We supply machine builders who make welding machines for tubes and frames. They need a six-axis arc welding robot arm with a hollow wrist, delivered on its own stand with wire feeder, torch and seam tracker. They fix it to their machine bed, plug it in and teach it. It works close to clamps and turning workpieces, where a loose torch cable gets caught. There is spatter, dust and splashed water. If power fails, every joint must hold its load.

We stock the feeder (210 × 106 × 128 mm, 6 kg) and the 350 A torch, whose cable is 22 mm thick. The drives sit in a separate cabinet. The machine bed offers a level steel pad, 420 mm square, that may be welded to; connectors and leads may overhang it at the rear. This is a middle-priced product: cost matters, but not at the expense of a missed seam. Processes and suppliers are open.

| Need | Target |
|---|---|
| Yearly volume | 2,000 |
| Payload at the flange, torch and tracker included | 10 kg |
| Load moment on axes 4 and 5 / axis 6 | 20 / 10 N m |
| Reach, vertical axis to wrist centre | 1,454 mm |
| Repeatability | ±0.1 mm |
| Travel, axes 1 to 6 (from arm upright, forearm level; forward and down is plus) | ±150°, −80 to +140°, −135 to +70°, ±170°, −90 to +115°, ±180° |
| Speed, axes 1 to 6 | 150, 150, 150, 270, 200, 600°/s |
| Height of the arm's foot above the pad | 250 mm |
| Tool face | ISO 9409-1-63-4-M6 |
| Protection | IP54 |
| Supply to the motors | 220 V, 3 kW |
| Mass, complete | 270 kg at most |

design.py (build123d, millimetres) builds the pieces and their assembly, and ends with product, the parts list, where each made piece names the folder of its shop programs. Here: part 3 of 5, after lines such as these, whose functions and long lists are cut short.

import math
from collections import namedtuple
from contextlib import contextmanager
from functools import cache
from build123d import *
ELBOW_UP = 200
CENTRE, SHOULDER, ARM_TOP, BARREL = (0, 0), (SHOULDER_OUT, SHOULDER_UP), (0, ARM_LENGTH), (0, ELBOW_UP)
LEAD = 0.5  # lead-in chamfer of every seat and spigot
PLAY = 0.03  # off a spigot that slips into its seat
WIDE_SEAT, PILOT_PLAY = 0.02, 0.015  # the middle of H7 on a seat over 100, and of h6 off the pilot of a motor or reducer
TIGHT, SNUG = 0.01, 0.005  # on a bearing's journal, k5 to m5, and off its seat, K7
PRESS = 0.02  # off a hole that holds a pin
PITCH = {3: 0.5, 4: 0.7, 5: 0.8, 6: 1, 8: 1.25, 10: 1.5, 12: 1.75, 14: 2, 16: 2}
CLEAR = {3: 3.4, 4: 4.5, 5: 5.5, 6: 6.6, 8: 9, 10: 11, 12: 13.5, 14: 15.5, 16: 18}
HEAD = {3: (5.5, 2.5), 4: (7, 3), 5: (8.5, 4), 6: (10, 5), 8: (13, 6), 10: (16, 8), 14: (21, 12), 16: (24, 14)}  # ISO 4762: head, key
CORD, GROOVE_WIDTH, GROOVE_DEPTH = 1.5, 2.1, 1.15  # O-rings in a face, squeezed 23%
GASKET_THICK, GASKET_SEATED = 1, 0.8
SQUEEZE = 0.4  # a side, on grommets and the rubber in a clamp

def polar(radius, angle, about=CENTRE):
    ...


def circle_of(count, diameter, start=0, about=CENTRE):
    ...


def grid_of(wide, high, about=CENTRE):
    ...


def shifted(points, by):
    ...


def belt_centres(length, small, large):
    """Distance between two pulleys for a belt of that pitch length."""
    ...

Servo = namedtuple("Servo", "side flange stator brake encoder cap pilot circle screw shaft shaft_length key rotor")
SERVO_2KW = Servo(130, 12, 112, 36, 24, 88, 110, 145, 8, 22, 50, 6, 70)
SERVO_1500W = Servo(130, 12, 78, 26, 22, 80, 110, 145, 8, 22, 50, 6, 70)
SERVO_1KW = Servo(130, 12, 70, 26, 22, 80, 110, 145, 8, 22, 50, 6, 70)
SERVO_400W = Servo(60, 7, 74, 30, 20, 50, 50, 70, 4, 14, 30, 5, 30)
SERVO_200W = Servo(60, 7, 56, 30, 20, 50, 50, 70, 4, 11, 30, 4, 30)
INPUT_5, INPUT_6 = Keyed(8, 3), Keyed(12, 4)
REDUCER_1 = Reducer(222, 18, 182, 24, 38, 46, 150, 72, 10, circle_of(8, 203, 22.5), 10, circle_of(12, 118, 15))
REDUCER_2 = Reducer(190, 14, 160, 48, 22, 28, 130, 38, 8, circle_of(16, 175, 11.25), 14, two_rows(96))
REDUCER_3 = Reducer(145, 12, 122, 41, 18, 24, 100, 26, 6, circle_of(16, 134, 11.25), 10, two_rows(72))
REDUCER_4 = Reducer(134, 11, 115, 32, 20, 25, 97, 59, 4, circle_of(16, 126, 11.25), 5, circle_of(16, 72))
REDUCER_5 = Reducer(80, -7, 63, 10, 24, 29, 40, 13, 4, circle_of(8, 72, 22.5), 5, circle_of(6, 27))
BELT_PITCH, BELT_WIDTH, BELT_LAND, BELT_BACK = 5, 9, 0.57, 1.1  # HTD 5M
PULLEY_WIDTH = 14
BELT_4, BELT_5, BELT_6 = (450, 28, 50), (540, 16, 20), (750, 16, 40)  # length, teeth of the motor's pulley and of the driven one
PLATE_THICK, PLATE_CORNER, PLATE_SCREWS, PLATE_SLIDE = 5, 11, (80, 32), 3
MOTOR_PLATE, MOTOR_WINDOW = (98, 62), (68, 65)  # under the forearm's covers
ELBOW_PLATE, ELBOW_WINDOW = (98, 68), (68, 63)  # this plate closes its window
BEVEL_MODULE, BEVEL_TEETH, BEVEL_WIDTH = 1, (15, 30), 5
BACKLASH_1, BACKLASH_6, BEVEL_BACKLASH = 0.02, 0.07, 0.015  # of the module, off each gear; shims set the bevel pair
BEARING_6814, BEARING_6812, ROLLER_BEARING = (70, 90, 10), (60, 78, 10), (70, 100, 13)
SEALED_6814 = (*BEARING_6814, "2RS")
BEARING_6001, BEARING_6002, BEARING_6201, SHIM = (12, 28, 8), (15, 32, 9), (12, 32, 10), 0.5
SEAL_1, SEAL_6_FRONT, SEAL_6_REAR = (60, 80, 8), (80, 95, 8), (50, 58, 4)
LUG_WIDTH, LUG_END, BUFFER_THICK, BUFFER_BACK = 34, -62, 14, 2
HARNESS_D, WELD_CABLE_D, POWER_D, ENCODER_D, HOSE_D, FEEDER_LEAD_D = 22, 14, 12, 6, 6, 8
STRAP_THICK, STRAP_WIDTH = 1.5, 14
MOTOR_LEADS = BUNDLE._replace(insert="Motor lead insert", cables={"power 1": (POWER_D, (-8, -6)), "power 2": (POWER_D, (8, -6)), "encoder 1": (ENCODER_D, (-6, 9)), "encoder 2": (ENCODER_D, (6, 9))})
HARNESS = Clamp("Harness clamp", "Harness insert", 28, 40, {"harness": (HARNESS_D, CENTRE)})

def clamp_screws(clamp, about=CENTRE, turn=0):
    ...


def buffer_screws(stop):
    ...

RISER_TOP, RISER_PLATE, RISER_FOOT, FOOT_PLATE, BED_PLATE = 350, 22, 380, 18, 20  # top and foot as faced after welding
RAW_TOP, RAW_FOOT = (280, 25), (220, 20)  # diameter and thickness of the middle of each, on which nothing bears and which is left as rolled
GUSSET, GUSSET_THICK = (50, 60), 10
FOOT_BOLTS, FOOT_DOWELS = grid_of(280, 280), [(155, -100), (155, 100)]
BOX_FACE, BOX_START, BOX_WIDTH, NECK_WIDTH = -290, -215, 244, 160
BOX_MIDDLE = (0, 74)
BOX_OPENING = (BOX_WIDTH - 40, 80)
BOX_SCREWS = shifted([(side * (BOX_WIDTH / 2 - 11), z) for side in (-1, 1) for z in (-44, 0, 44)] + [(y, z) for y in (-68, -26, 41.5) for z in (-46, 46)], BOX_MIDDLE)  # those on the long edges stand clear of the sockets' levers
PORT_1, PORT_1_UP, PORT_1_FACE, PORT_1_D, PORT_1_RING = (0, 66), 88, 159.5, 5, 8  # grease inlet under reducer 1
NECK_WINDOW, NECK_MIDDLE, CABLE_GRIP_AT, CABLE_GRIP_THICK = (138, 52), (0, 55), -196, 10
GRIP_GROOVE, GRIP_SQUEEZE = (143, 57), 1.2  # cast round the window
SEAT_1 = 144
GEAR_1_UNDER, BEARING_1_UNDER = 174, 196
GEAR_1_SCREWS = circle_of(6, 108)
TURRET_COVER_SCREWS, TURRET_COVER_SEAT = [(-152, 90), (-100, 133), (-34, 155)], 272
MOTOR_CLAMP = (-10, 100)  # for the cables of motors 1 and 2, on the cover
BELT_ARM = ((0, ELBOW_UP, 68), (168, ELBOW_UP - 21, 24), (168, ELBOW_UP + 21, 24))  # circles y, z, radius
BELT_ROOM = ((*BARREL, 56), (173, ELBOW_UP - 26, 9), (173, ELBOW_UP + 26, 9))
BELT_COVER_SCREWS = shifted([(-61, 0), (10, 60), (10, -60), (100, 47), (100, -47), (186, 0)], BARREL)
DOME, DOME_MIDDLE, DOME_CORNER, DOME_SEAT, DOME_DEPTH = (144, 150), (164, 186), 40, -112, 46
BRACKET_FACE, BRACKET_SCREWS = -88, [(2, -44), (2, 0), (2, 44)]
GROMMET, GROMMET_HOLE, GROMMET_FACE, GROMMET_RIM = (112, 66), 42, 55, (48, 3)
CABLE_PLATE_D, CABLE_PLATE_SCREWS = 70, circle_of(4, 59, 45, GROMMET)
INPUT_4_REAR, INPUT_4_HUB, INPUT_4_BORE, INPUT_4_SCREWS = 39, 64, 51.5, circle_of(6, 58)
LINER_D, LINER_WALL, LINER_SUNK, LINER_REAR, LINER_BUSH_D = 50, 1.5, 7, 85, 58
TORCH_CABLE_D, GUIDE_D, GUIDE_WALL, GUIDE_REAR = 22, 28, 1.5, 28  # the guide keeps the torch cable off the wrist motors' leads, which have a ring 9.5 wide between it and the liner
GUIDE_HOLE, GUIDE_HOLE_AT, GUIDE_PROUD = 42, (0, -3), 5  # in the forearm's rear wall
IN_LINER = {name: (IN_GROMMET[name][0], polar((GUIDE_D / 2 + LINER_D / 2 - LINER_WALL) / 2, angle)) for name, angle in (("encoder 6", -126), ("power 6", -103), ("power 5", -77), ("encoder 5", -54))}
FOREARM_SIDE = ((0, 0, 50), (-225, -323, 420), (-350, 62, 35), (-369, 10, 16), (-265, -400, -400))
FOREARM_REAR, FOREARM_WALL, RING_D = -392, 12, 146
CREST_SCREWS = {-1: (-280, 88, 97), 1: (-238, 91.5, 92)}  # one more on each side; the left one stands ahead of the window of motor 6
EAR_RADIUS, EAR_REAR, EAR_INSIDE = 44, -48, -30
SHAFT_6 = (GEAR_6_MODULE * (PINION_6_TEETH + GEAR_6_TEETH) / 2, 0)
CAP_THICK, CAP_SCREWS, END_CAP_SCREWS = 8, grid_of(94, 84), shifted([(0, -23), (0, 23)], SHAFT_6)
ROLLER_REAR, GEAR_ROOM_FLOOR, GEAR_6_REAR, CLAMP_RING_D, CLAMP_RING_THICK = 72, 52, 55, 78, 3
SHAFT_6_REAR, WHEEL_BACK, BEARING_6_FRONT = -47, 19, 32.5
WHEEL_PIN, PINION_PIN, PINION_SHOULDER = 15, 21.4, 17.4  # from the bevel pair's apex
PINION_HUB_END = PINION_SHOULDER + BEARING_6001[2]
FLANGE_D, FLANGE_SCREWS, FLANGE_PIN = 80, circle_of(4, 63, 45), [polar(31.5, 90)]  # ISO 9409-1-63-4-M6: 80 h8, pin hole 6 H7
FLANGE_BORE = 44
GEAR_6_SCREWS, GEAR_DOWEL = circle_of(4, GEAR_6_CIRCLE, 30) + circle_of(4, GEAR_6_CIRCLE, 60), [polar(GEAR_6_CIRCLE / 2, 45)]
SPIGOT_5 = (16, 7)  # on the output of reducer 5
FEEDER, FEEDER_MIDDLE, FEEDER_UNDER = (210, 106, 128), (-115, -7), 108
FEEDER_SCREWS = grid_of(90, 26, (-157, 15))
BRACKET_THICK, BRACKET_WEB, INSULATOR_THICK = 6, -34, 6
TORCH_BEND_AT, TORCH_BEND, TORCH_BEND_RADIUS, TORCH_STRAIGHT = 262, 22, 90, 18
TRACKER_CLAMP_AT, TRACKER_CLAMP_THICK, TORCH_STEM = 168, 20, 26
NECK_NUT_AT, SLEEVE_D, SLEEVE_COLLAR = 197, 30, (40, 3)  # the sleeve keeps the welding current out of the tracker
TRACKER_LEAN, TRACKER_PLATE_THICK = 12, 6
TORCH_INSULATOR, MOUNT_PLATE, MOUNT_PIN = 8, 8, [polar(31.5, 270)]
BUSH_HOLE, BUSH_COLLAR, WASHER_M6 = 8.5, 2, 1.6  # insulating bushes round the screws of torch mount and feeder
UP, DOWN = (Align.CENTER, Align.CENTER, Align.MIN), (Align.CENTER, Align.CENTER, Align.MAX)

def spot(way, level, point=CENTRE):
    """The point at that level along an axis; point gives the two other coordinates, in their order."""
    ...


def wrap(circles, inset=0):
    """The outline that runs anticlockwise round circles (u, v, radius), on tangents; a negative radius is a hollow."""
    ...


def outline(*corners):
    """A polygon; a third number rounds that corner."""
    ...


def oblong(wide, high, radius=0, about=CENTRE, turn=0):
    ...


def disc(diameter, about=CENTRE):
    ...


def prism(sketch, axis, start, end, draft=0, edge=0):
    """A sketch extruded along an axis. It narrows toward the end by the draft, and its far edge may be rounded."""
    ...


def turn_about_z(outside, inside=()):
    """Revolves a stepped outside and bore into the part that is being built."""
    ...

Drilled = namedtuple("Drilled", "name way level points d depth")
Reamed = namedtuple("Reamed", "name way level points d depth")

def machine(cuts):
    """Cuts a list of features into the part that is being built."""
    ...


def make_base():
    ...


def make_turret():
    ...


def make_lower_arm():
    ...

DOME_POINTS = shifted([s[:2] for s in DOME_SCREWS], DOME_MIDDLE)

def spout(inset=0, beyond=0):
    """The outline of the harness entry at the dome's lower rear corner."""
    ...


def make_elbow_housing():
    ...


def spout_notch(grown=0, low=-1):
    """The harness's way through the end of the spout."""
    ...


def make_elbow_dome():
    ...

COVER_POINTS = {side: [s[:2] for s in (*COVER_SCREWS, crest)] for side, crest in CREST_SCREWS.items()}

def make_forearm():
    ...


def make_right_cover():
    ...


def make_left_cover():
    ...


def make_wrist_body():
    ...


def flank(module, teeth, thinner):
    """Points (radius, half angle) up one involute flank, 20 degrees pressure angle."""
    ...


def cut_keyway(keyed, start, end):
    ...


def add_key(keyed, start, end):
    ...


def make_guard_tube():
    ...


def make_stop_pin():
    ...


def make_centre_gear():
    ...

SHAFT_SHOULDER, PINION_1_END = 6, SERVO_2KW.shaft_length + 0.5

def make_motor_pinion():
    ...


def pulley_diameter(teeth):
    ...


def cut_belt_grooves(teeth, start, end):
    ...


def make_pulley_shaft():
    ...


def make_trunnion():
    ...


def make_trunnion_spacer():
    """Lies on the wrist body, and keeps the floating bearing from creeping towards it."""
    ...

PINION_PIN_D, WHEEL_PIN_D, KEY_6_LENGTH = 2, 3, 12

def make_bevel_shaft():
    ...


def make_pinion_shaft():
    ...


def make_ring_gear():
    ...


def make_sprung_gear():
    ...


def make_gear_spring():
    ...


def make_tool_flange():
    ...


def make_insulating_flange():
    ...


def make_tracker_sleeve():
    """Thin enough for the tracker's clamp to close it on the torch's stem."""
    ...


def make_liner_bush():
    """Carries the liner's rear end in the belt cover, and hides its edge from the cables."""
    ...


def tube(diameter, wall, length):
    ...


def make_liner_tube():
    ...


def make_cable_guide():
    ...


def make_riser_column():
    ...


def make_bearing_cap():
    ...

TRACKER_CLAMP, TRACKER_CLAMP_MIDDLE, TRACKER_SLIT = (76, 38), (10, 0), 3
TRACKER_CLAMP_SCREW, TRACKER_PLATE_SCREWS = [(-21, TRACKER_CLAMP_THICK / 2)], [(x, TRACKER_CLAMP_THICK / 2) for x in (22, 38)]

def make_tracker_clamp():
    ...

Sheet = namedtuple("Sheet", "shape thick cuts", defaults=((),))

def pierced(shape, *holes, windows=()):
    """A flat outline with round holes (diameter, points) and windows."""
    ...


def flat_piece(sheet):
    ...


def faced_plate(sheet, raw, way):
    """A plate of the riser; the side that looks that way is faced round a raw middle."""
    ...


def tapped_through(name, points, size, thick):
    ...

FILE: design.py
ANCHORS = grid_of(RISER_FOOT - 60, RISER_FOOT - 60)


def riser_foot_sheet():
    return Sheet(pierced(oblong(RISER_FOOT, RISER_FOOT, 10), (20, ANCHORS)), FOOT_PLATE)


def bed_plate_sheet():
    return Sheet(pierced(oblong(RISER_FOOT, RISER_FOOT, 10), windows=[oblong(240, 240, 20)]), BED_PLATE, [tapped_through("riser bolts", ANCHORS, 16, BED_PLATE)])


def riser_top_sheet():
    return Sheet(oblong(RISER_TOP, RISER_TOP, 10), RISER_PLATE, [tapped_through("foot bolts", FOOT_BOLTS, 16, RISER_PLATE), Reamed("locating pins", "+Z", RISER_PLATE, FOOT_DOWELS, 6 - PRESS, RISER_PLATE + 2)])


def riser_gusset_sheet():
    return Sheet(outline((10, 0), (GUSSET[0], 0), (GUSSET[0], 12), (12, GUSSET[1]), (0, GUSSET[1]), (0, 10)), GUSSET_THICK)


PLATE_GAUGE, CONNECTOR_GAUGE = 3, 5
# on the connector plate: y, z
MAIN_SOCKET, SIGNAL_SOCKET, WELD_SOCKET, GAS_SOCKETS = (75, 74), (8, 74), (-84, 52), [(-84, 82), (-84, 102)]
SOCKET_SCREWS, SOCKET_WINDOW, OVER_LEVERS, LEVER_THICK = grid_of(32, 83), (35, 65), 57, 3  # size 10 B housing, upright; its levers straddle a hood 43 wide and its pins
BATTERY, BOARD, PLATE_EARTH = [(-45, z) for z in (66, 74, 108)]
BATTERY_SCREWS = [(0, -18), (0, 18)]
BOARD_SIZE, BOARD_THICK, BOARD_HOLES, STANDOFF = (38, 74), 1.6, grid_of(29, 65), 12


def connector_plate_sheet():
    sockets, thick = (MAIN_SOCKET, SIGNAL_SOCKET), CONNECTOR_GAUGE
    shape = pierced(oblong(BOX_WIDTH - 6, 104, 6, BOX_MIDDLE), (CLEAR[5], BOX_SCREWS), (24.5, [WELD_SOCKET]), (12.5, GAS_SOCKETS), (10, [BATTERY]), windows=[oblong(*SOCKET_WINDOW, 3, middle) for middle in sockets])
    return Sheet(shape, thick, [tapped_through("socket screws", [point for middle in sockets for point in shifted(SOCKET_SCREWS, middle)], 4, thick), tapped_through("earth screw", [PLATE_EARTH], 5, thick),
                                Drilled("standoffs", "+Z", thick, shifted(BOARD_HOLES, BOARD), 4.2, thick), Drilled("battery screws", "+Z", thick, shifted(BATTERY_SCREWS, BATTERY), CLEAR[3], thick)])


# diameter of each cable, and the y at which it passes the base's neck
IN_NECK = {"welding": (WELD_CABLE_D, -58), "gas": (HOSE_D, -43), "air": (HOSE_D, -32), "feeder": (FEEDER_LEAD_D, -20), "encoder 1": (ENCODER_D, -8), "encoder 2": (ENCODER_D, 3),
           "power 1": (POWER_D, 16), "power 2": (POWER_D, 34), "harness": (HARNESS_D, 54)}


def cable_grip_sheet():
    """One of two jaws that close round the laid cables and hold them against the twist of axis 1; it is squeezed into the groove in the base's neck."""
    lower_half = oblong(2 * NECK_WINDOW[0], NECK_WINDOW[1], 0, (0, NECK_MIDDLE[1] - NECK_WINDOW[1] / 2))
    return Sheet(pierced(oblong(*(side + 2 * GRIP_SQUEEZE for side in GRIP_GROOVE), 11, NECK_MIDDLE), *((d, [(y, NECK_MIDDLE[1])]) for d, y in IN_NECK.values()), windows=[lower_half]), CABLE_GRIP_THICK)


def connector_gasket_sheet():
    return Sheet(pierced(oblong(BOX_WIDTH - 6, 104, 6, BOX_MIDDLE), (CLEAR[5], BOX_SCREWS), windows=[oblong(*BOX_OPENING, 4, BOX_MIDDLE)]), GASKET_THICK)


MOTOR_CLAMP_SCREWS = clamp_screws(MOTOR_LEADS, MOTOR_CLAMP)


def turret_cover_sheet():
    return Sheet(pierced(outline((-170, 72, 4), (-26, 72, 4), (-26, 88, 4), (24, 88, 4), (24, 120, 4), (-22, 167, 6), (-112, 143, 120), (-164, 98, 20)), (CLEAR[5], TURRET_COVER_SCREWS + MOTOR_CLAMP_SCREWS)), PLATE_GAUGE)


def belt_cover_sheet():
    return Sheet(pierced(wrap(BELT_ARM), (CLEAR[4], BELT_COVER_SCREWS), (LINER_BUSH_D, [BARREL])), PLATE_GAUGE)


def cable_plate_sheet():
    return Sheet(pierced(disc(CABLE_PLATE_D, GROMMET), (CLEAR[4], CABLE_PLATE_SCREWS), (GROMMET_HOLE - 2, [GROMMET])), PLATE_GAUGE)


def belt_gasket_sheet():
    return Sheet(pierced(wrap(BELT_ARM), (CLEAR[4], BELT_COVER_SCREWS), windows=[wrap(BELT_ROOM, 1)]), GASKET_THICK)

def dome_gasket_sheet():
    with BuildSketch() as rim:
        add([oblong(*DOME, DOME_CORNER, DOME_MIDDLE), spout()])
    window = pierced(oblong(DOME[0] - 12, DOME[1] - 12, DOME_CORNER - 6, DOME_MIDDLE), (13, DOME_POINTS))
    return Sheet(pierced(rim.sketch, (CLEAR[4], DOME_POINTS), windows=[window]), GASKET_THICK)


def end_cap_sheet():
    return Sheet(pierced(oblong(39, 58, 16, SHAFT_6), (CLEAR[4], END_CAP_SCREWS)), PLATE_GAUGE)


def end_gasket_sheet():
    return Sheet(pierced(end_cap_sheet().shape, (BEARING_6201[1], [SHAFT_6])), GASKET_THICK)


def motor_plate_sheet(size=MOTOR_PLATE):
    slots = [wrap(((u - PLATE_SLIDE, v, 2.5), (u + PLATE_SLIDE, v, 2.5))) for u, v in grid_of(*PLATE_SCREWS)]
    shape = pierced(oblong(*size, PLATE_CORNER), (SERVO_200W.pilot + 0.3, [CENTRE]), windows=slots)
    return Sheet(shape, PLATE_THICK, [tapped_through("motor screws", circle_of(4, SERVO_200W.circle, 45), 4, PLATE_THICK)])


def cover_gasket_sheet():
    return Sheet(pierced(wrap(FOREARM_SIDE), (CLEAR[4], [*COVER_POINTS[-1], CREST_SCREWS[1][:2]]), windows=[wrap(FOREARM_SIDE, 12)]), GASKET_THICK)


def clamp_ring_sheet():
    return Sheet(pierced(disc(CLAMP_RING_D), (SEAL_6_REAR[0] + 1.2, [CENTRE])), CLAMP_RING_THICK, [Drilled("screws and dowel", "+Z", CLAMP_RING_THICK, GEAR_6_SCREWS + GEAR_DOWEL, CLEAR[3] + 0.2, CLAMP_RING_THICK)])


TRACKER_SIZE, TRACKER_TOP, TRACKER_SCREWS = (44, TRACKER_CLAMP[1], 136), (52, 48), [(-13, 10), (13, 10)]
TRACKER_SEAT = Pos(TRACKER_TOP[0], 0, TRACKER_TOP[1]) * Rot(0, -TRACKER_LEAN, 0)
TRACKER_HOLES = [(round(p.X, 1), round(p.Z, 1)) for p in ((TRACKER_SEAT * Pos(x, 0, z)).position for x, z in TRACKER_SCREWS)]


def tracker_plate_sheet():
    return Sheet(pierced(outline((14, 0, 3), (50, 0, 3), (74, 44, 6), (72, 70, 3), (14, 64, 3)), (CLEAR[5], TRACKER_PLATE_SCREWS + TRACKER_HOLES)), TRACKER_PLATE_THICK)


def feeder_insulator_sheet():
    return Sheet(pierced(oblong(116, 56, 4, (-157, 12)), (BUSH_HOLE, FEEDER_SCREWS)), INSULATOR_THICK)


def make_bed_plate():
    return flat_piece(bed_plate_sheet())


def make_riser_foot():
    return faced_plate(riser_foot_sheet(), RAW_FOOT, "-Z")


def make_riser_top():
    return faced_plate(riser_top_sheet(), RAW_TOP, "+Z")


def make_riser_gusset():
    return flat_piece(riser_gusset_sheet())


def make_connector_plate():
    return flat_piece(connector_plate_sheet())


def make_connector_gasket():
    return flat_piece(connector_gasket_sheet())


def make_turret_cover():
    return flat_piece(turret_cover_sheet())


def make_belt_cover():
    return flat_piece(belt_cover_sheet())


def make_cable_plate():
    return flat_piece(cable_plate_sheet())


def make_end_cap():
    return flat_piece(end_cap_sheet())


def make_end_gasket():
    return flat_piece(end_gasket_sheet())


def make_cable_grip():
    return flat_piece(cable_grip_sheet())


def make_motor_plate():
    return flat_piece(motor_plate_sheet())


def make_elbow_motor_plate():
    return flat_piece(motor_plate_sheet(ELBOW_PLATE))


def make_belt_gasket():
    return flat_piece(belt_gasket_sheet())


def make_dome_gasket():
    return flat_piece(dome_gasket_sheet())


def make_cover_gasket():
    return flat_piece(cover_gasket_sheet())


def make_clamp_ring():
    return flat_piece(clamp_ring_sheet())


def make_tracker_plate():
    return flat_piece(tracker_plate_sheet())


def make_feeder_insulator():
    return flat_piece(feeder_insulator_sheet())


BRACKET_RADIUS = 6
BRACKET_TOP = FEEDER_UNDER - INSULATOR_THICK
WEB_FRONT, WEB_TOP = [face - BRACKET_THICK - BRACKET_RADIUS for face in (BRACKET_FACE, BRACKET_TOP)]
BRACKET_FOOT, BRACKET_SHELF = (-58, 58, 18), (-216, -102, 40)  # each flange: from, to, and the y of its edge
WEB_CORNERS = [(WEB_FRONT, BRACKET_FOOT[0]), (WEB_FRONT, BRACKET_FOOT[1]), (BRACKET_SHELF[1], BRACKET_FOOT[1]), (BRACKET_SHELF[1], WEB_TOP), (BRACKET_SHELF[0], WEB_TOP), (BRACKET_SHELF[0], WEB_TOP - 20), (WEB_FRONT - 20, BRACKET_FOOT[0])]
WEB_HOLE = (36, [(-140, 44)])


def bent_flange(start, edge):
    """Section of a flange that leaves the web at start and runs to the left: across, y."""
    t, r, y = BRACKET_THICK, BRACKET_RADIUS, BRACKET_WEB
    return outline((start - 1, y), (start + r + t, y, r + t), (start + r + t, edge), (start + r, edge), (start + r, y + t, r), (start - 1, y + t))


def make_feeder_bracket():
    with BuildPart() as bracket:
        add(prism(pierced(outline(*WEB_CORNERS), WEB_HOLE), "Y", BRACKET_WEB, BRACKET_WEB + BRACKET_THICK))
        add(prism(bent_flange(WEB_FRONT, BRACKET_FOOT[2]), "Z", *BRACKET_FOOT[:2]))
        add(prism(bent_flange(WEB_TOP, BRACKET_SHELF[2]), "Z", -BRACKET_SHELF[1], -BRACKET_SHELF[0]).rotate(Axis.Y, -90))
        machine([Drilled("foot", "+X", BRACKET_FACE, BRACKET_SCREWS, CLEAR[8], BRACKET_THICK), Drilled("shelf", "+Z", BRACKET_TOP, FEEDER_SCREWS, BUSH_HOLE, BRACKET_THICK)])
    return bracket.part


def make_battery_board():
    with BuildPart() as board:
        extrude(pierced(oblong(*BOARD_SIZE), (3.2, BOARD_HOLES)), BOARD_THICK)
    return board.part


# ================================================================ bought parts
def rod(diameter, start, end, about=CENTRE, axis="Z"):
    return prism(disc(diameter, about), axis, start, end)


def hexagon(across_flats):
    return outline(*circle_of(6, across_flats / math.cos(math.pi / 6)))


def drill(points, diameter, start, end, axis="Z"):
    add([rod(diameter, start, end, point, axis) for point in points], mode=Mode.SUBTRACT)


def threads(points, size, start, end, axis="Z", male=False, pitch=0):
    return [{"male": male, "d": size, "pitch": pitch or PITCH[size], "from": spot(axis, start, p), "to": spot(axis, end, p)} for p in points]


def make_cap_screw(size, length):
    head, key = HEAD[size]
    with BuildPart() as screw:
        Cylinder(head / 2, size, align=UP)
        Cylinder(size / 2, length, align=DOWN)
        chamfer(screw.edges().group_by(Axis.Z)[-1] + screw.edges().group_by(Axis.Z)[0], size / 10)
        add(prism(hexagon(key), "Z", 0.45 * size, size), mode=Mode.SUBTRACT)
    return screw.part


def make_circlip(groove, thick, back, lug_height, hole):
    """DIN 471; its gap looks along +x, and back is its width opposite the gap."""
    r, lugs = groove / 2, [polar(groove / 2 + lug_height - 3.2, side * 13) for side in (-1, 1)]
    with BuildPart() as clip:
        add([rod(2 * (r + back - 1.1), 0, thick, (-1.1, 0)), *(rod(6.4, 0, thick, lug) for lug in lugs)])
        add(prism(outline(CENTRE, polar(2 * r, -9), polar(2 * r, 9)), "Z", 0, thick), mode=Mode.SUBTRACT)
        drill([CENTRE], 2 * r, 0, thick)
        drill(lugs, hole, 0, thick)
    return clip.part


def make_key():
    with BuildPart() as key:
        extrude(oblong(INPUT_6.key, KEY_6_LENGTH, INPUT_6.key / 2), INPUT_6.key)
    return key.part


WAVE_WASHER = SHAFT_6_REAR - EAR_REAR + GASKET_SEATED  # as fitted; 3 when free, so it presses with 43 N


def make_wave_washer(bore=26.4, outer=31.6, thick=0.4, pressing=0.2):
    wave = (WAVE_WASHER + pressing - thick) / 2
    rims = [Edge.make_spline([(*polar(d / 2, a), wave + wave * math.cos(math.radians(3 * a))) for a in range(0, 360, 10)], periodic=True) for d in (bore, outer)]
    with BuildPart() as washer:
        extrude(Face.make_surface_from_curves(*rims), thick, dir=(0, 0, 1))
    return washer.part


def make_set_screw():
    with BuildPart() as screw:
        Cylinder(2, 4, align=DOWN)
        add(prism(hexagon(2), "Z", -1.5, 0), mode=Mode.SUBTRACT)
    return screw.part


def make_pin(diameter, length):
    with BuildPart() as pin:
        Cylinder(diameter / 2, length, align=UP)
        chamfer(pin.edges().filter_by(GeomType.CIRCLE), diameter / 10)
    return pin.part


def make_locating_pin(flattened):
    """DIN 6321, 12 g6 on a shank of 6; form C is flattened toward the round pin, along y."""
    with BuildPart() as pin:
        turn_about_z([(6, -9, 0), (12 - 0.02, 0, 10)])
        for side in (-1, 1) * flattened:
            add(prism(outline((-8, side * 0.2), (0, side * 4.4), (8, side * 0.2), (8, side * 8), (-8, side * 8)), "Z", 0, 10), mode=Mode.SUBTRACT)
    return pin.part


def make_lock_nut():
    with BuildPart() as nut:
        add([prism(hexagon(8), "Z", 0, 4.7), rod(7.5, 0, 6.2)])
        drill([CENTRE], 5, 0, 6.2)
    return nut.part


def make_earth_lug():
    with BuildPart() as lug:
        add([prism(wrap(((0, 0, 5), (12, 0, 2.5))), "Z", 0, 1.5), rod(6, 7, 15, (0, 3.2), "X")])
        drill([CENTRE], 5.3, 0, 1.5)
    return lug.part


def make_edge_guard(inside, outside):
    """Stretched 2.3% over a tube's end, which lies at z = 0."""
    bore, tube = inside / 2, round(0.977 * outside, 1) / 2
    with BuildPart() as guard:
        revolve(Plane.XZ * outline((bore, 0), (tube, 0), (tube, -3), (tube + 2.5, -3), (tube + 2.5, 3, 1), (bore, 3, 2)), Axis.Z)
    return guard.part


def make_ring(bore, outer, width):
    return tube(outer, (outer - bore) / 2, width)


def make_o_ring(bore):
    with BuildPart() as ring:
        Torus((bore + CORD) / 2, CORD / 2)
    return ring.part


def make_bearing_ring(size, inner):
    bore, outer, width = size[:3]
    track = bore + (outer - bore) * (0.32 if bore < 20 else 0.46)
    with BuildPart() as ring:
        add(make_ring(bore, track, width) if inner else make_ring(track + 0.2, outer, width))
        chamfer(ring.edges().filter_by(GeomType.CIRCLE).group_by(SortBy.RADIUS)[0 if inner else -1], 0.3)
        if bore < 70:  # the row of balls, as a ridge in the outer ring's groove
            add(Pos(0, 0, width / 2 - 1.5 + 0.02 * inner) * make_ring(track - 1, track + 1.4 - 0.2 * inner, 3 - 0.04 * inner), mode=Mode.ADD if inner else Mode.SUBTRACT)
    return ring.part


def make_lip_seal(size):
    r, out, w = size[0] / 2, size[1] / 2 + 0.1, size[2]
    h = out - r
    with BuildPart() as seal:
        section = outline((r + 0.25 * h, 0), (out, 0), (out, 0.9 * w), (out - 0.1 * h, w), (out - 0.3 * h, w), (out - 0.3 * h, 0.3 * w), (r + 0.4 * h, 0.3 * w), (r + 0.35 * h, 0.9 * w), (r - 0.03, 0.75 * w), (r - 0.03, 0.65 * w), (r + 0.2 * h, 0.3 * w))
        revolve(Plane.XZ * section, Axis.Z)
    return seal.part


def make_grease_plug():
    with BuildPart() as plug:
        turn_about_z([(8, -8, 0), (12, 0, 3)])
        add(prism(hexagon(4), "Z", -1, 3), mode=Mode.SUBTRACT)
    return plug.part


def make_taper_plug():
    with BuildPart() as plug:
        turn_about_z([(10, -8, 0)])
        add(prism(hexagon(5), "Z", -4, 0), mode=Mode.SUBTRACT)
    return plug.part


def make_buffer(stop):
    """Its back lies on the lug's flank, so the blow passes its screws by."""
    holes = [(0, along) for along in buffer_screws(stop)]
    with BuildPart() as buffer:
        add(prism(oblong(LUG_END - stop.face, stop.length, 2), "Z", 0, BUFFER_THICK, 0, 1))
        drill(holes, CLEAR[4], 0, BUFFER_BACK)
        drill(holes, 8, BUFFER_BACK, BUFFER_THICK)
    return buffer.part


def clamp_height(clamp):
    """From a clamp's seat to the middle of its insert."""
    return clamp.d / 2 - SQUEEZE


def make_saddle_clamp(clamp):
    """An open strap, which its screws draw down on the insert."""
    r, t = clamp_height(clamp), STRAP_THICK
    with BuildPart() as strap:
        add(prism(oblong(clamp.span + 11, STRAP_WIDTH, 4), "Z", 0, t))
        for radius, mode in ((r + t, Mode.ADD), (r, Mode.SUBTRACT)):
            add(prism(outline((-radius, 0), (radius, 0), (radius, r + radius, radius - 0.1), (-radius, r + radius, radius - 0.1)), "Y", -STRAP_WIDTH / 2, STRAP_WIDTH / 2), mode=mode)
        drill(clamp_screws(clamp), CLEAR[5], 0, t)
    return strap.part


def cut_slit_holes(holes, start, end):
    """Cable holes (diameter, point), each slit out to the rim, so that a lead goes in sideways with its plug on."""
    for diameter, point in holes:
        out = math.degrees(math.atan2(point[1], point[0])) if any(point) else -90
        drill([point], diameter, start, end)
        add(prism(oblong(30, 0.2, 0, polar(15, out, point), out), "Z", start, end), mode=Mode.SUBTRACT)


def make_clamp_insert(clamp):
    with BuildPart() as insert:
        Cylinder(clamp.d / 2, STRAP_WIDTH)
        cut_slit_holes(clamp.cables.values(), -STRAP_WIDTH / 2, STRAP_WIDTH / 2)
    return insert.part


def servo_section(s, ribs=False):
    """A servo's square body, relieved at the corners for its screws."""
    with BuildSketch() as section:
        RectangleRounded(s.side, s.side, s.side / 12)
        with PolarLocations(s.circle / 2 + 10, 4, 45):
            SlotOverall(20 + 2.2 * s.screw, 2.2 * s.screw, mode=Mode.SUBTRACT)
        with PolarLocations(s.circle / 2 + 20, 4, 45):
            Rectangle(40, 80, mode=Mode.SUBTRACT)
        if ribs:
            with PolarLocations(s.side / 2, 4):
                with GridLocations(0, 12, 1, 5):
                    Rectangle(5, 4, mode=Mode.SUBTRACT)
    return section.sketch


PLUGS_400W = {"power": (-61, 9, 26, 18), "encoder": (-114, -11, 18, 14)}  # middle along and across the motor, length and width; their leads leave toward the flange
PLUG_HEIGHT = 13


def angled_plug(s, kind):
    along, across, long, wide = PLUGS_400W[kind]
    return prism(oblong(wide, long, 3, (across, along)), "X", s.side / 2 - 1, s.side / 2 + PLUG_HEIGHT, 0, 2)


def make_servo_stator(s):
    """z = 0 is the flange's face; the shaft looks along +z, the sockets along +x."""
    with BuildPart() as stator:
        add(prism(oblong(s.side, s.side, s.side / 5 if s.side > 100 else 6), "Z", -s.flange, 0))
        add(prism(servo_section(s, s.side > 100), "Z", -s.stator, -s.flange))
        add(rod(s.pilot - PILOT_PLAY, 0, 5 if s.side > 100 else 3))
        chamfer(stator.edges().group_by(Axis.Z)[-1], LEAD)
        drill(circle_of(4, s.circle, 45), CLEAR[s.screw], -s.flange, 0)
        drill([CENTRE], s.rotor + 1, -s.stator, -s.flange)
        drill([CENTRE], s.shaft + 6.1, -s.flange, 6)
        if s.side > 100:
            add(Pos(0, 0, -GROOVE_DEPTH) * make_ring(s.pilot, s.pilot + 2 * GROOVE_WIDTH, GROOVE_DEPTH), mode=Mode.SUBTRACT)
        if s is SERVO_400W:  # for phases, earth and brake
            add(angled_plug(s, "power"))
    return stator.part


def make_servo_rotor(s):
    with BuildPart() as rotor:
        turn_about_z([(s.shaft - 2, -s.stator - s.brake - 8, 4 - s.stator), (s.rotor, 4 - s.stator, -s.flange - 2), (s.shaft + 6, -s.flange - 2, SHAFT_SHOULDER), (s.shaft - 0.02, SHAFT_SHOULDER, s.shaft_length)])
        add_key(s, 12, s.shaft_length - 2)
        if s.side > 100:
            drill([CENTRE], 6, s.shaft_length - 16, s.shaft_length)
    return rotor.part


def make_servo_brake(s):
    rear = -s.stator - s.brake
    with BuildPart() as brake:
        add(prism(servo_section(s), "Z", rear, -s.stator))
        drill([CENTRE], s.shaft - 1.9, rear, -s.stator)
        if s.side > 100:  # power and brake plug
            add(prism(oblong(34, 22, 4, (0, rear + s.brake / 2)), "X", s.side / 2 - 1, s.side / 2 + 20, 0, 3))
    return brake.part


def make_servo_encoder(s):
    front = -s.stator - s.brake
    with BuildPart() as encoder:
        add(prism(servo_section(s), "Z", front, front - s.encoder) if s is SERVO_400W else prism(disc(s.cap), "Z", front, front - s.encoder, 0, 4))
        if s is SERVO_200W:  # angled plugs on its end face
            add(prism(oblong(24, 20, 3), "Z", front - s.encoder, front - s.encoder - 12, 0, 2))
        elif s is SERVO_400W:
            add(angled_plug(s, "encoder"))
        else:
            add(prism(oblong(24, 14, 3, (0, front - s.encoder / 2)), "X", 12, s.cap / 2 + 16))  # plug
        for point in circle_of(4, s.cap - 17, 45):  # sunk screws of the cap
            add(Pos(*point, front - s.encoder) * make_ring(5.5, 7, 3), mode=Mode.SUBTRACT)
            add(prism(Pos(*point) * hexagon(2.5), "Z", front - s.encoder, front - s.encoder + 2), mode=Mode.SUBTRACT)
        drill([CENTRE], s.shaft - 1, front - 9, front)
    return encoder.part


def make_reducer_case(r):
    low, high = sorted((0, r.flange))
    cycloidal = r.outer > 140
    with BuildPart() as case:
        inside = [(r.out_d + 0.6, -r.back, r.front)] if cycloidal else [(r.bore, -r.back, 2), (r.out_d + 0.6, 2, r.front)]
        turn_about_z([(r.body - PILOT_PLAY, -r.back, low), (r.outer, low, high), (r.body - PILOT_PLAY, high, r.front)], inside)
        drill(r.holes, CLEAR[r.screw], low, high)
        add(Pos(0, 0, 0 if r.flange > 0 else -GROOVE_DEPTH) * make_ring(r.body, r.body + 2 * GROOVE_WIDTH, GROOVE_DEPTH), mode=Mode.SUBTRACT)
    return case.part


def out_thread(r):
    return r.out - round(1.8 * r.out_screw), r.out


OUTPUT_RING = 50  # O-ring between the output of reducer 2 or 3 and the arm


def make_reducer_output(r):
    rear = -r.back if r.outer > 140 else 2.3
    with BuildPart() as output:
        turn_about_z([(r.out_d - PILOT_PLAY, rear, r.out)] + [(SPIGOT_5[0] - PILOT_PLAY, r.out, r.out + SPIGOT_5[1])] * (r is REDUCER_5))
        drill([CENTRE], r.bore, rear, r.out - 3 * (r in (REDUCER_1, REDUCER_5)))
        drill(r.out_holes, r.out_screw, *out_thread(r))
        if r is REDUCER_1:
            grease_way = [(PORT_1[0], -PORT_1[1])]
            drill([CENTRE], BEARING_6814[1] - SNUG, rear, rear + BEARING_6814[2])
            drill([CENTRE], 84, rear, rear + BEARING_6814[2] + 1)  # clear of the inner ring
            drill([CENTRE], SEAL_1[0] + 1, 0, r.out)
            drill([CENTRE], SEAL_1[0] + 2 * GROOVE_WIDTH, r.out - GROOVE_DEPTH, r.out)
            drill(grease_way, PORT_1_D, rear, r.out)  # the way between its discs
            drill(grease_way, PORT_1_RING + 2 * GROOVE_WIDTH, r.out - GROOVE_DEPTH, r.out)
        if r in (REDUCER_2, REDUCER_3):
            add(Pos(0, 0, r.out - GROOVE_DEPTH) * make_ring(OUTPUT_RING, OUTPUT_RING + 2 * GROOVE_WIDTH, GROOVE_DEPTH), mode=Mode.SUBTRACT)
    return output.part


def make_reducer_1_input():
    top, back = SEAT_1 - GEAR_1_UNDER, -REDUCER_1.back
    with BuildPart() as sleeve:
        turn_about_z([(70 - PLAY, top - 4, top), (124, top, back - 1), (76, back - 1, back), (BEARING_6814[0] + TIGHT, back, 0)], [(63, top - 4, 0)])
        drill(GEAR_1_SCREWS, 5, top, back - 1)
    return sleeve.part


def make_input_gear(stem, end):
    """The input gear of a cycloidal reducer, in its motor's coordinates; its teeth belong to the unit."""
    with BuildPart() as gear:
        turn_about_z([(36, SHAFT_SHOULDER, 56), (stem, 56, end)], [(SERVO_2KW.shaft, SHAFT_SHOULDER, PINION_1_END), (CLEAR[6], PINION_1_END, end)])
        cut_keyway(SERVO_2KW, SHAFT_SHOULDER, PINION_1_END)
    return gear.part


def make_wave_generator_4():
    with BuildPart() as shaft:
        turn_about_z([(INPUT_4_HUB - PLAY, -INPUT_4_REAR, -REDUCER_4.back - 0.5), (REDUCER_4.bore - 1, -REDUCER_4.back - 0.5, REDUCER_4.out - 1)], [(INPUT_4_BORE, -INPUT_4_REAR, REDUCER_4.out - 1)])
        drill(INPUT_4_SCREWS, 3, -INPUT_4_REAR, 6.5 - INPUT_4_REAR)
    return shaft.part


def make_wave_generator_5():
    with BuildPart() as shaft:
        turn_about_z([(INPUT_5.shaft - 0.02, -27, -11.5), (12.4, -11.5, 20)])
        add_key(INPUT_5, -26, -14)
    return shaft.part


def make_pulley(teeth, keyed):
    """A motor's pulley has two flanges. A driven one has a boss and the inner flange only, so that the belt slides on."""
    d, w = pulley_diameter(teeth), PULLEY_WIDTH
    with BuildPart() as pulley:
        add(rod(d, 0, w))
        cut_belt_grooves(teeth, 0, w)
        add([rod(d + 5, 0, 1.5), rod(d + 5, w - 1.5, w) if isinstance(keyed, Servo) else rod(keyed.shaft + 4.4, -1, 0)])
        cut_keyway(keyed, -1, w)
        drill([CENTRE], keyed.shaft, -1, w)
        drill([(0, w / 2)], 4, -d, 0, "X")
    return pulley.part


def make_belt(length, small, large):
    """The motor's pulley lies at the origin, the other along +x."""
    far = belt_centres(length, small, large)
    r1, r2 = pulley_diameter(small) / 2, pulley_diameter(large) / 2
    wheels, lean = ((0, 0, r1), (far, 0, r2)), math.degrees(math.asin((r2 - r1) / far))
    with BuildPart() as belt:
        with BuildSketch():
            add(wrap(wheels, -BELT_LAND - BELT_BACK))
            add(wrap(wheels), mode=Mode.SUBTRACT)
            with Locations(*[polar(s, side * lean, polar(r1 - 0.6, side * (90 + lean))) for side in (-1, 1) for s in range(10, int(far) - 14, BELT_PITCH)]):
                Circle(1.45)  # teeth of the free runs
        extrude(amount=BELT_WIDTH / 2, both=True)
    return belt.part


def make_bevel_gear(teeth, mate, bore, hub, pin, pin_d):
    """A straight bevel gear with its apex at the origin; hub: (radius, z) behind the teeth."""
    cone, reach = math.atan2(teeth, mate), BEVEL_MODULE * math.hypot(teeth, mate) / 2
    virtual, toe = teeth / math.cos(cone), 1 - BEVEL_WIDTH / reach
    root, side = flank(BEVEL_MODULE, virtual, BEVEL_BACKLASH)

    def on_heel(r, angle):
        up, across = polar(r, angle)
        up -= BEVEL_MODULE * virtual / 2
        return Vector(reach * math.sin(cone) + up * math.cos(cone), across, reach * math.cos(cone) - up * math.sin(cone))

    side = [(root - 0.4, side[0][1]), *side]
    heel = [on_heel(r, a) for r, a in side] + [on_heel(r, -a) for r, a in side[::-1]]
    tooth = Solid.make_loft([Wire.make_polygon([p * k for p in heel]) for k in (toe, 1)], ruled=True)
    foot = on_heel(root, 0)
    near, far = foot * (toe - 0.01), foot * 1.02
    with BuildPart() as gear:
        revolve(Rot(0, 0, 180 / teeth) * (Plane.XZ * outline((bore / 2, near.Z), (near.X, near.Z), (far.X, far.Z), *hub, (bore / 2, hub[-1][1]))), Axis.Z)
        with PolarLocations(0, teeth):
            add(tooth)
        drill([(0, pin)], pin_d, -12, 12, "X")
    return gear.part


def make_socket(rows, contact):
    """Size 10 B with three modules; rows: the contacts in each row of one module."""
    with BuildPart() as socket:
        add(prism(oblong(43, 93, 4), "Z", 0, 5))
        add(prism(oblong(42, 74, 5), "Z", 5, 29))
        add(prism(oblong(SOCKET_WINDOW[0] - 2, SOCKET_WINDOW[1] - 2, 3), "Z", -16, 0))
        add(prism(oblong(34, 64, 3), "Z", 18, 29), mode=Mode.SUBTRACT)
        for k, (count, d) in enumerate(zip(rows, contact)):
            drill([(28 * ((i + 0.5) / count - 0.5), 18 * (module + (k + 0.5) / len(rows) - 1.5)) for module in range(3) for i in range(count)], d, 12, 18)
        drill(SOCKET_SCREWS, CLEAR[4], 0, 5)
        for u in (-1, 1):  # locking levers, swung open
            pivot, grip = (u * 14, 12), (u * 54, 22)
            add(rod(7, -OVER_LEVERS / 2, OVER_LEVERS / 2, grip, "X"))
            for v in (-1, 1):
                add([rod(6, v * 20, v * OVER_LEVERS / 2, pivot, "X"), prism(wrap(((*pivot, 6), (*grip, 4), (u * 24, 32, 4))[::u]), "X", v * (OVER_LEVERS / 2 - LEVER_THICK), v * OVER_LEVERS / 2)])
    return socket.part


def make_bulkhead(thread, collar, outside, inside, floor):
    with BuildPart() as fitting:
        turn_about_z([(thread, -inside, 0), (collar, 0, 6), (collar - 4, 6, outside)])
        drill([CENTRE], thread / 2, floor, outside)
    return fitting.part


def make_panel_nut(thread, across_flats):
    with BuildPart() as nut:
        add(prism(hexagon(across_flats), "Z", 0, 5))
        drill([CENTRE], thread, 0, 5)
    return nut.part


BATTERY_BOX, BATTERY_HEIGHT, BATTERY_LID, LID_SCREWS = (34, 68), 26, 3, [(0, -30), (0, 30)]  # cells of 14.5 by 50.5 on a floor of 10, in which the screws end


def make_battery_pack():
    with BuildPart() as pack:
        add(prism(oblong(*BATTERY_BOX, 5), "Z", 0, BATTERY_HEIGHT))
        drill(BATTERY_SCREWS, 3, 0, 8)
        drill(LID_SCREWS, 3, BATTERY_HEIGHT - 7, BATTERY_HEIGHT)
    return pack.part


def make_battery_lid():
    with BuildPart() as lid:
        add(prism(oblong(*BATTERY_BOX, 5), "Z", 0, BATTERY_LID, 0, 1))
        drill(LID_SCREWS, CLEAR[3], 0, BATTERY_LID)
    return lid.part


def make_junction_block():
    with BuildPart() as block:
        add(prism(oblong(76, 16, 4), "Z", 0, 4))
        add(prism(oblong(50, 56, 5), "Z", 0, 68, 0, 2))
        drill([(-32, 0), (32, 0)], CLEAR[4], 0, 4)
    return block.part


def make_grommet(hole, wall, rim, proud, cables):
    with BuildPart() as grommet:
        turn_about_z([(hole + 2 * SQUEEZE, -wall, 0), (rim, 0, proud)])
        cut_slit_holes(cables, -wall, proud)
    return grommet.part


def make_guide_grommet():
    """Grips the cable guide and the four leads under it."""
    axis = (0, -GUIDE_HOLE_AT[1])
    with BuildPart() as grommet:
        add(make_grommet(GUIDE_HOLE, FOREARM_WALL - LINER_SUNK - LEAD, GUIDE_HOLE + 1.8, GUIDE_PROUD, [(d, *shifted([point], axis)) for d, point in IN_LINER.values()]))
        drill([axis], GUIDE_D - 2 * SQUEEZE, -FOREARM_WALL, GUIDE_PROUD)
    return grommet.part


def make_spout_grommet():
    """About the harness, with z = 0 on the spout's end; the dome's wall lies between its two lips."""
    down = Pos(0, GASKET_SEATED - clamp_height(HARNESS))
    with BuildPart() as grommet:
        for grown, start, end in ((2, -8, -5.5), (SQUEEZE, -5.5, 0), (2, 0, 2.5)):
            add(prism(down * spout_notch(grown, 0), "Z", start, end))
        cut_slit_holes(HARNESS.cables.values(), -8, 2.5)
    return grommet.part


FEEDER_FRONT, FEEDER_REAR = FEEDER_MIDDLE[0] + FEEDER[0] / 2, FEEDER_MIDDLE[0] - FEEDER[0] / 2
OUTLET_END = GUIDE_REAR + 16
FEEDER_LEFT, FEEDER_SIDE = FEEDER_MIDDLE[1] + FEEDER[1] / 2, (FEEDER_MIDDLE[0], FEEDER_UNDER + FEEDER[2] / 2)
CONTROL_PLUG, SENSOR_PLUG, GAS_INLETS, TERMINAL = (-38, 216), (-40, 220), [(-42, 140), (-42, 160)], (-40, (FEEDER_FRONT + 52, 160))
ROLLS_MIDDLE, ROLLS_APART, FEEDER_TOP = (-82, ELBOW_UP), 74, FEEDER_UNDER + FEEDER[2]
DOOR_MIDDLE, PRESSURE_KNOBS = (FEEDER_SIDE[0], FEEDER_SIDE[1] + 5), [(ROLLS_MIDDLE[0] + side * ROLLS_APART / 2, 32) for side in (-1, 1)]
FEEDER_WINDOW, DOOR_SCREWS, ROLL_PLATE_SCREWS = oblong(104, 54, 6, ROLLS_MIDDLE), grid_of(190, 90, DOOR_MIDDLE), shifted([(0, -18), (0, 18)], ROLLS_MIDDLE)
DOOR_PULL = (ROLLS_MIDDLE[0], ROLLS_MIDDLE[1] - 39)


def make_feeder_case():
    right = FEEDER_LEFT - FEEDER[1]
    with BuildPart() as case:
        add(prism(oblong(FEEDER[0], FEEDER[2], 10, FEEDER_SIDE), "Y", FEEDER_LEFT, right, 0, 6))
        add([prism(oblong(56, 6, 2, (FEEDER_SIDE[0] + u, FEEDER_SIDE[1] + v)), "Y", right, right + 3) for u in (-60, 60) for v in (-46, -34, -22, 22, 34, 46)], mode=Mode.SUBTRACT)  # vents
        add([rod(44, FEEDER_FRONT, FEEDER_FRONT + 14, BARREL, "X"), rod(32, FEEDER_FRONT, FEEDER_FRONT + 34, BARREL, "X"),
             rod(GUIDE_D - 2 * GUIDE_WALL - 1, FEEDER_FRONT, OUTLET_END, BARREL, "X")])  # torch outlet; the cable guide turns on its nose
        add(prism(oblong(68, 24, 6, (FEEDER_FRONT + 30, TERMINAL[1][1])), "Y", TERMINAL[0], TERMINAL[0] + 20))  # current terminal under its boot
        add([rod(16, FEEDER_REAR - 22, FEEDER_REAR, point, "X") for point in (BARREL, CONTROL_PLUG, *GAS_INLETS)] + [rod(14, FEEDER_FRONT, FEEDER_FRONT + 16, SENSOR_PLUG, "X")])
        for point in PRESSURE_KNOBS:
            add([rod(8, FEEDER_TOP, FEEDER_TOP + 10, point), prism(disc(20, point), "Z", FEEDER_TOP + 8, FEEDER_TOP + 24, 0, 3)])
        add(prism(FEEDER_WINDOW, "Y", FEEDER_LEFT - 4, FEEDER_LEFT), mode=Mode.SUBTRACT)
        drill(DOOR_SCREWS + ROLL_PLATE_SCREWS, 4, FEEDER_LEFT - 12, FEEDER_LEFT, "Y")
        drill(FEEDER_SCREWS, 6, FEEDER_UNDER, FEEDER_UNDER + 17)
    return case.part


def make_feeder_door():
    with BuildPart() as door:
        add(prism(oblong(FEEDER[0], FEEDER[2] - 10, 10, DOOR_MIDDLE), "Y", FEEDER_LEFT, FEEDER_LEFT + 12, 0, 4))
        add(prism(FEEDER_WINDOW, "Y", FEEDER_LEFT, FEEDER_LEFT + 12), mode=Mode.SUBTRACT)
        add(prism(disc(30, DOOR_PULL), "Y", FEEDER_LEFT + 4, FEEDER_LEFT + 14, 0, 1.5))
        drill([DOOR_PULL], 18, FEEDER_LEFT + 6, FEEDER_LEFT + 14, "Y")
        drill(DOOR_SCREWS, CLEAR[4], FEEDER_LEFT, FEEDER_LEFT + 12, "Y")
        drill(DOOR_SCREWS, 8, FEEDER_LEFT + 8, FEEDER_LEFT + 12, "Y")
    return door.part


def make_feeder_rolls():
    with BuildPart() as rolls:
        add(prism(FEEDER_WINDOW, "Y", FEEDER_LEFT - 4, FEEDER_LEFT + 3))
        add([rod(23, FEEDER_LEFT, FEEDER_LEFT + 9, point, "Y") for point in grid_of(ROLLS_APART, 24, ROLLS_MIDDLE)])
        drill(grid_of(ROLLS_APART, 24, ROLLS_MIDDLE), 10, FEEDER_LEFT + 6, FEEDER_LEFT + 9, "Y")
        drill(ROLL_PLATE_SCREWS, CLEAR[4], FEEDER_LEFT - 4, FEEDER_LEFT + 3, "Y")
    return rolls.part


MOUNT_SCREW, MOUNT_TOP = [(22, 90)], TORCH_INSULATOR + MOUNT_PLATE
STEM_START = TRACKER_CLAMP_AT - SLEEVE_COLLAR[1]


def make_torch_mount():
    with BuildPart() as mount:
        turn_about_z([(FLANGE_D, TORCH_INSULATOR, MOUNT_TOP)], [(FLANGE_BORE, TORCH_INSULATOR, MOUNT_TOP)])
        add(prism(oblong(12, 26, 3, (-31, 0)), "Z", MOUNT_TOP, 105))
        add(prism(oblong(68, 46, 4, (-5, 0)), "Z", 75, 105))
        drill([CENTRE], 30, 75, 105)
        add(prism(oblong(30, 2, 0, (15, 0)), "Z", 75, 105), mode=Mode.SUBTRACT)
        drill(FLANGE_SCREWS, BUSH_HOLE, TORCH_INSULATOR, MOUNT_TOP)
        add(prism(oblong(6.04, 7, 3.02, MOUNT_PIN[0]), "Z", TORCH_INSULATOR, MOUNT_TOP), mode=Mode.SUBTRACT)
        drill(MOUNT_SCREW, CLEAR[5], -23, 0, "Y")
        drill(MOUNT_SCREW, 5, 0, 23, "Y")
    return mount.part


def make_stepped(*steps, bore=()):
    with BuildPart() as part:
        turn_about_z(steps, bore)
    return part.part


def make_shoulder_bush():
    with BuildPart() as bush:
        turn_about_z([(8, -10, 0), (14, 0, BUSH_COLLAR)])
        drill([CENTRE], 6.2, -10, BUSH_COLLAR)
    return bush.part


NECK_END = Pos(TORCH_BEND_RADIUS, 0, TORCH_BEND_AT) * Rot(0, TORCH_BEND, 0) * Pos(-TORCH_BEND_RADIUS, 0, TORCH_STRAIGHT)


def make_neck_nut():
    with BuildPart() as nut:
        add(prism(hexagon(28), "Z", NECK_NUT_AT, 222))
        drill([CENTRE], 20, NECK_NUT_AT, 213)
    return nut.part


def make_torch_neck():
    with BuildPart() as neck:
        add(rod(19, 222, TORCH_BEND_AT))
        revolve(Pos(0, 0, TORCH_BEND_AT) * disc(19), Axis((TORCH_BEND_RADIUS, 0, TORCH_BEND_AT), (0, 1, 0)), TORCH_BEND)
        add(rod(19, -TORCH_STRAIGHT, 0).moved(NECK_END))
    return neck.part


def make_gas_nozzle():
    with BuildPart() as nozzle:
        revolve(Plane.XZ * outline((7, 0), (11.5, 0), (11.5, 40), (8.5, 60), (7, 60), (10, 40), (10, 12), (7, 12)), Axis.Z)
    return nozzle.part

def make_seam_tracker():
    wide, thick, long = TRACKER_SIZE
    with BuildPart() as tracker:
        add(prism(outline((-wide / 2, 0, 3), (wide / 2, 0, 3), (wide / 2, long - 24, 3), (0, long, 3), (-wide / 2, long, 3)), "Y", -thick / 2, thick / 2))
        add(rod(13, -22, 0, (12, 4)))  # plug
        add(prism(oblong(14, 24, 2, (-11, 0)), "Z", long - 2, long), mode=Mode.SUBTRACT)  # window
        drill(TRACKER_SCREWS, 5, -thick / 2, 12 - thick / 2, "Y")
    return tracker.part


# ================================================================ list of pieces
PIECES, MAKERS, PLACES = {}, {}, {}
BLUE, BLACK = "#1f7fe8 paint", "black paint"


def made(name, maker, material, finish):
    PIECES[name], MAKERS[name] = {"folder": name.lower().replace(" ", "_"), "material": material, "finish": finish}, (maker,)


def bought(name, sold_as, maker, **more):
    PIECES[name], MAKERS[name] = {"bought": sold_as, **more}, maker
    return name


made("Bed plate", make_bed_plate, "mild steel S235", "#27507f paint")
made("Riser foot", make_riser_foot, "mild steel S235", "#27507f paint")
made("Riser column", make_riser_column, "mild steel S235", "#27507f paint")
made("Riser gusset", make_riser_gusset, "mild steel S235", "#27507f paint")
made("Riser top", make_riser_top, "mild steel S235", "#27507f paint")
made("Base", make_base, "ductile iron", BLUE)
made("Turret", make_turret, "ductile iron", BLUE)
made("Lower arm", make_lower_arm, "ductile iron", BLUE)
made("Elbow housing", make_elbow_housing, "aluminium A356", BLUE)  # the three A356 castings go out to a heat treater for T6 before machining
made("Forearm", make_forearm, "aluminium A356", BLUE)
made("Wrist body", make_wrist_body, "aluminium A356", BLUE)
made("Elbow dome", make_elbow_dome, "aluminium A380", BLUE)
made("Right cover", make_right_cover, "aluminium A380", BLUE)
made("Left cover", make_left_cover, "aluminium A380", BLUE)
made("Guard tube", make_guard_tube, "steel C45", "blackened steel")
made("Centre gear", make_centre_gear, "alloy steel 42CrMo4", "bright steel")
made("Motor pinion", make_motor_pinion, "alloy steel 42CrMo4", "bright steel")
made("Pulley shaft", make_pulley_shaft, "aluminium 6061-T6", "aluminium")
made("Liner tube", make_liner_tube, "stainless steel 304", "stainless steel")
made("Trunnion", make_trunnion, "aluminium 7075-T6", "aluminium")
made("Bevel shaft", make_bevel_shaft, "alloy steel 42CrMo4", "bright steel")
made("Pinion shaft", make_pinion_shaft, "alloy steel 42CrMo4", "bright steel")
made("Ring gear", make_ring_gear, "alloy steel 42CrMo4", "bright steel")
made("Clamp ring", make_clamp_ring, "mild steel S235", "bright steel")
made("Tool flange", make_tool_flange, "alloy steel 42CrMo4", "nickel steel")
made("Bearing cap", make_bearing_cap, "aluminium 6061-T6", "dark grey paint")
made("End cap", make_end_cap, "aluminium 5052-H32", BLUE)
made("Belt cover", make_belt_cover, "aluminium 5052-H32", BLUE)
made("Turret cover", make_turret_cover, "mild steel S235", BLACK)
made("Connector plate", make_connector_plate, "mild steel S235", BLUE)
made("Connector gasket", make_connector_gasket, "rubber NBR", "black rubber")
made("Cover gasket", make_cover_gasket, "rubber NBR", "black rubber")
made("End gasket", make_end_gasket, "rubber NBR", "black rubber")
made("Cable grip", make_cable_grip, "rubber NBR", "black rubber")
made("Motor plate", make_motor_plate, "mild steel S235", "zinc steel")
made("Feeder bracket", make_feeder_bracket, "mild steel S235", BLACK)
made("Feeder insulator", make_feeder_insulator, "acetal (POM)", "black plastic")
made("Tracker clamp", make_tracker_clamp, "aluminium 6061-T6", "aluminium")
made("Tracker plate", make_tracker_plate, "aluminium 6061-T6", BLUE)
made("Battery board", make_battery_board, "FR4", "green plastic")
made("Stop pin", make_stop_pin, "alloy steel 42CrMo4", "blackened steel")
made("Elbow motor plate", make_elbow_motor_plate, "mild steel S235", "zinc steel")
made("Belt gasket", make_belt_gasket, "rubber NBR", "black rubber")
made("Dome gasket", make_dome_gasket, "rubber NBR", "black rubber")
made("Liner bush", make_liner_bush, "acetal (POM)", "white plastic")
made("Insulating flange", make_insulating_flange, "bakelite", "black plastic")
made("Sprung gear", make_sprung_gear, "alloy steel 42CrMo4", "bright steel")
made("Gear spring", make_gear_spring, "spring steel", "bright steel")
made("Cable guide", make_cable_guide, "acetal (POM)", "black plastic")
made("Cable plate", make_cable_plate, "aluminium 5052-H32", BLACK)
made("Tracker sleeve", make_tracker_sleeve, "bakelite", "black plastic")
made("Trunnion spacer", make_trunnion_spacer, "aluminium 6061-T6", "aluminium")

STEEL, DARK = {"material": "alloy steel", "finish": "bright steel"}, {"material": "aluminium", "finish": BLACK}
SERVOS = {SERVO_2KW: ("Servo 2 kW", 6.4, 10, 7800), SERVO_1500W: ("Servo 1500 W", 4.8, 8, 6200), SERVO_1KW: ("Servo 1 kW", 3.2, 5, 5600),
          SERVO_400W: ("Servo 400 W", 1.27, 1.5, 1700), SERVO_200W: ("Servo 200 W", 0.64, 1.3, 1300)}
for s, (name, torque, hold, grams) in SERVOS.items():
    unit = f"AC servo motor {name[6:]}, 220 V, {s.side} mm frame, {torque} N m at 3000 rpm, 5000 rpm top, with 24 V spring brake {hold} N m and absolute encoder"
    bought(f"{name} stator", unit, (make_servo_stator, s), grams=round(0.56 * grams), **DARK)
    bought(f"{name} rotor", unit, (make_servo_rotor, s), grams=round(0.24 * grams), **STEEL, **({"threads": threads([CENTRE], 6, s.shaft_length, s.shaft_length - 16)} if s.side > 100 else {}))
    bought(f"{name} brake", unit, (make_servo_brake, s), grams=round(0.17 * grams), **DARK)
    bought(f"{name} encoder", unit, (make_servo_encoder, s), grams=round(0.03 * grams), material="PA6", finish="dark grey plastic")

REDUCERS = {
    1: (REDUCER_1, "hollow cycloidal reducer size 50, 32.54 to 1, 490 N m, with angular contact main bearings 1764 N m", 6600, 6900),
    2: (REDUCER_2, "cycloidal reducer size 80, 121 to 1, 784 N m, with angular contact main bearings 2150 N m", 3900, 5000),
    3: (REDUCER_3, "cycloidal reducer size 25, 121 to 1, 245 N m, with angular contact main bearings 880 N m", 1900, 2500),
    4: (REDUCER_4, "strain wave reducer, narrow-flange large-bore hollow unit 32, 50 to 1, 76 N m, with crossed roller bearing 580 N m", 2300, 850),
    5: (REDUCER_5, "strain wave reducer, high-torque shaft unit 17, 100 to 1, 31 N m, with crossed roller bearing 64 N m", 430, 190),
}
for n, (r, unit, case_grams, output_grams) in REDUCERS.items():
    bought(f"Reducer {n} case", unit, (make_reducer_case, r), grams=case_grams, material="alloy steel", finish=BLUE if n in (2, 3) else "grey steel")
    bought(f"Reducer {n} output", unit, (make_reducer_output, r), grams=output_grams, threads=threads(r.out_holes, r.out_screw, *out_thread(r)[::-1]), **STEEL)
INPUT_2_END, INPUT_3_END = 93, 108
bought("Reducer 1 input", REDUCERS[1][1], (make_reducer_1_input,), grams=520, threads=threads(GEAR_1_SCREWS, 5, SEAT_1 - GEAR_1_UNDER, -REDUCER_1.back - 1), **STEEL)
bought("Reducer 2 input", REDUCERS[2][1], (make_input_gear, 24, INPUT_2_END), grams=380, **STEEL)
bought("Reducer 3 input", REDUCERS[3][1], (make_input_gear, 24, INPUT_3_END), grams=430, **STEEL)
bought("Reducer 4 wave generator", REDUCERS[4][1], (make_wave_generator_4,), grams=350, threads=threads(INPUT_4_SCREWS, 3, -INPUT_4_REAR, 6.5 - INPUT_4_REAR), **STEEL)
bought("Reducer 5 wave generator", REDUCERS[5][1], (make_wave_generator_5,), grams=45, **STEEL)

BEARINGS = {BEARING_6814: ("Bearing 6814", "thin section ball bearing 6814, 70 x 90 x 10", 140), BEARING_6812: ("Bearing 6812", "thin section ball bearing 6812-2RS C3, 60 x 78 x 10", 106),
            SEALED_6814: ("Sealed bearing 6814", "thin section ball bearing 6814-2RS C3, 70 x 90 x 10", 140),
            BEARING_6001: ("Bearing 6001", "BEARING 6001", 0), BEARING_6002: ("Bearing 6002", "BEARING 6002", 0), BEARING_6201: ("Bearing 6201", "BEARING 6201", 0),
            ROLLER_BEARING: ("Crossed roller bearing", "crossed roller bearing 70 x 100 x 13, split outer ring, 27.7 kN", 350)}
for size, (name, unit, grams) in BEARINGS.items():
    for ring in ("inner", "outer"):
        bought(f"{name} {ring} ring", unit, (make_bearing_ring, size, ring == "inner"), **({"grams": grams / 2, "material": "bearing steel", "finish": "ground steel"} if grams else {}))
for name, size in (("Guard tube seal", SEAL_1), ("Flange seal", SEAL_6_FRONT), ("Sleeve seal", SEAL_6_REAR)):
    bought(name, "rotary shaft seal %d x %d x %d, type A, nbr" % size, (make_lip_seal, size), material="rubber", finish="black rubber")
for n, belt in ((4, BELT_4), (5, BELT_5), (6, BELT_6)):
    bought(f"Timing belt {n}", f"timing belt HTD 5M, 5 mm pitch, 9 wide, endless, {belt[0]} long", (make_belt, *belt), material="rubber", finish="black rubber", flexible=True)
for teeth, keyed in ((BELT_4[1], SERVO_400W), (BELT_5[1], SERVO_200W), (BELT_5[2], INPUT_5), (BELT_6[2], INPUT_6)):
    bought(f"Pulley {teeth} teeth", f"timing pulley HTD 5M, {teeth} teeth, 9 mm belt, bore {keyed.shaft}, keyway", (make_pulley, teeth, keyed), material="aluminium 6061", finish="aluminium",
           threads=threads([(0, PULLEY_WIDTH / 2)], 4, -pulley_diameter(teeth) / 2, -keyed.shaft / 2, "X"))
PINION_HUB = [(7.5, 16.6), (7.5, PINION_SHOULDER), *(((BEARING_6001[0] + TIGHT) / 2, z) for z in (PINION_SHOULDER, PINION_HUB_END))]
bought("Bevel pinion", "bevel gear module 1, 15 teeth, bore 6, hub ground to 12 k5, case hardened 58 HRC and lapped", (make_bevel_gear, *BEVEL_TEETH, 6, PINION_HUB, PINION_PIN, PINION_PIN_D), **STEEL)
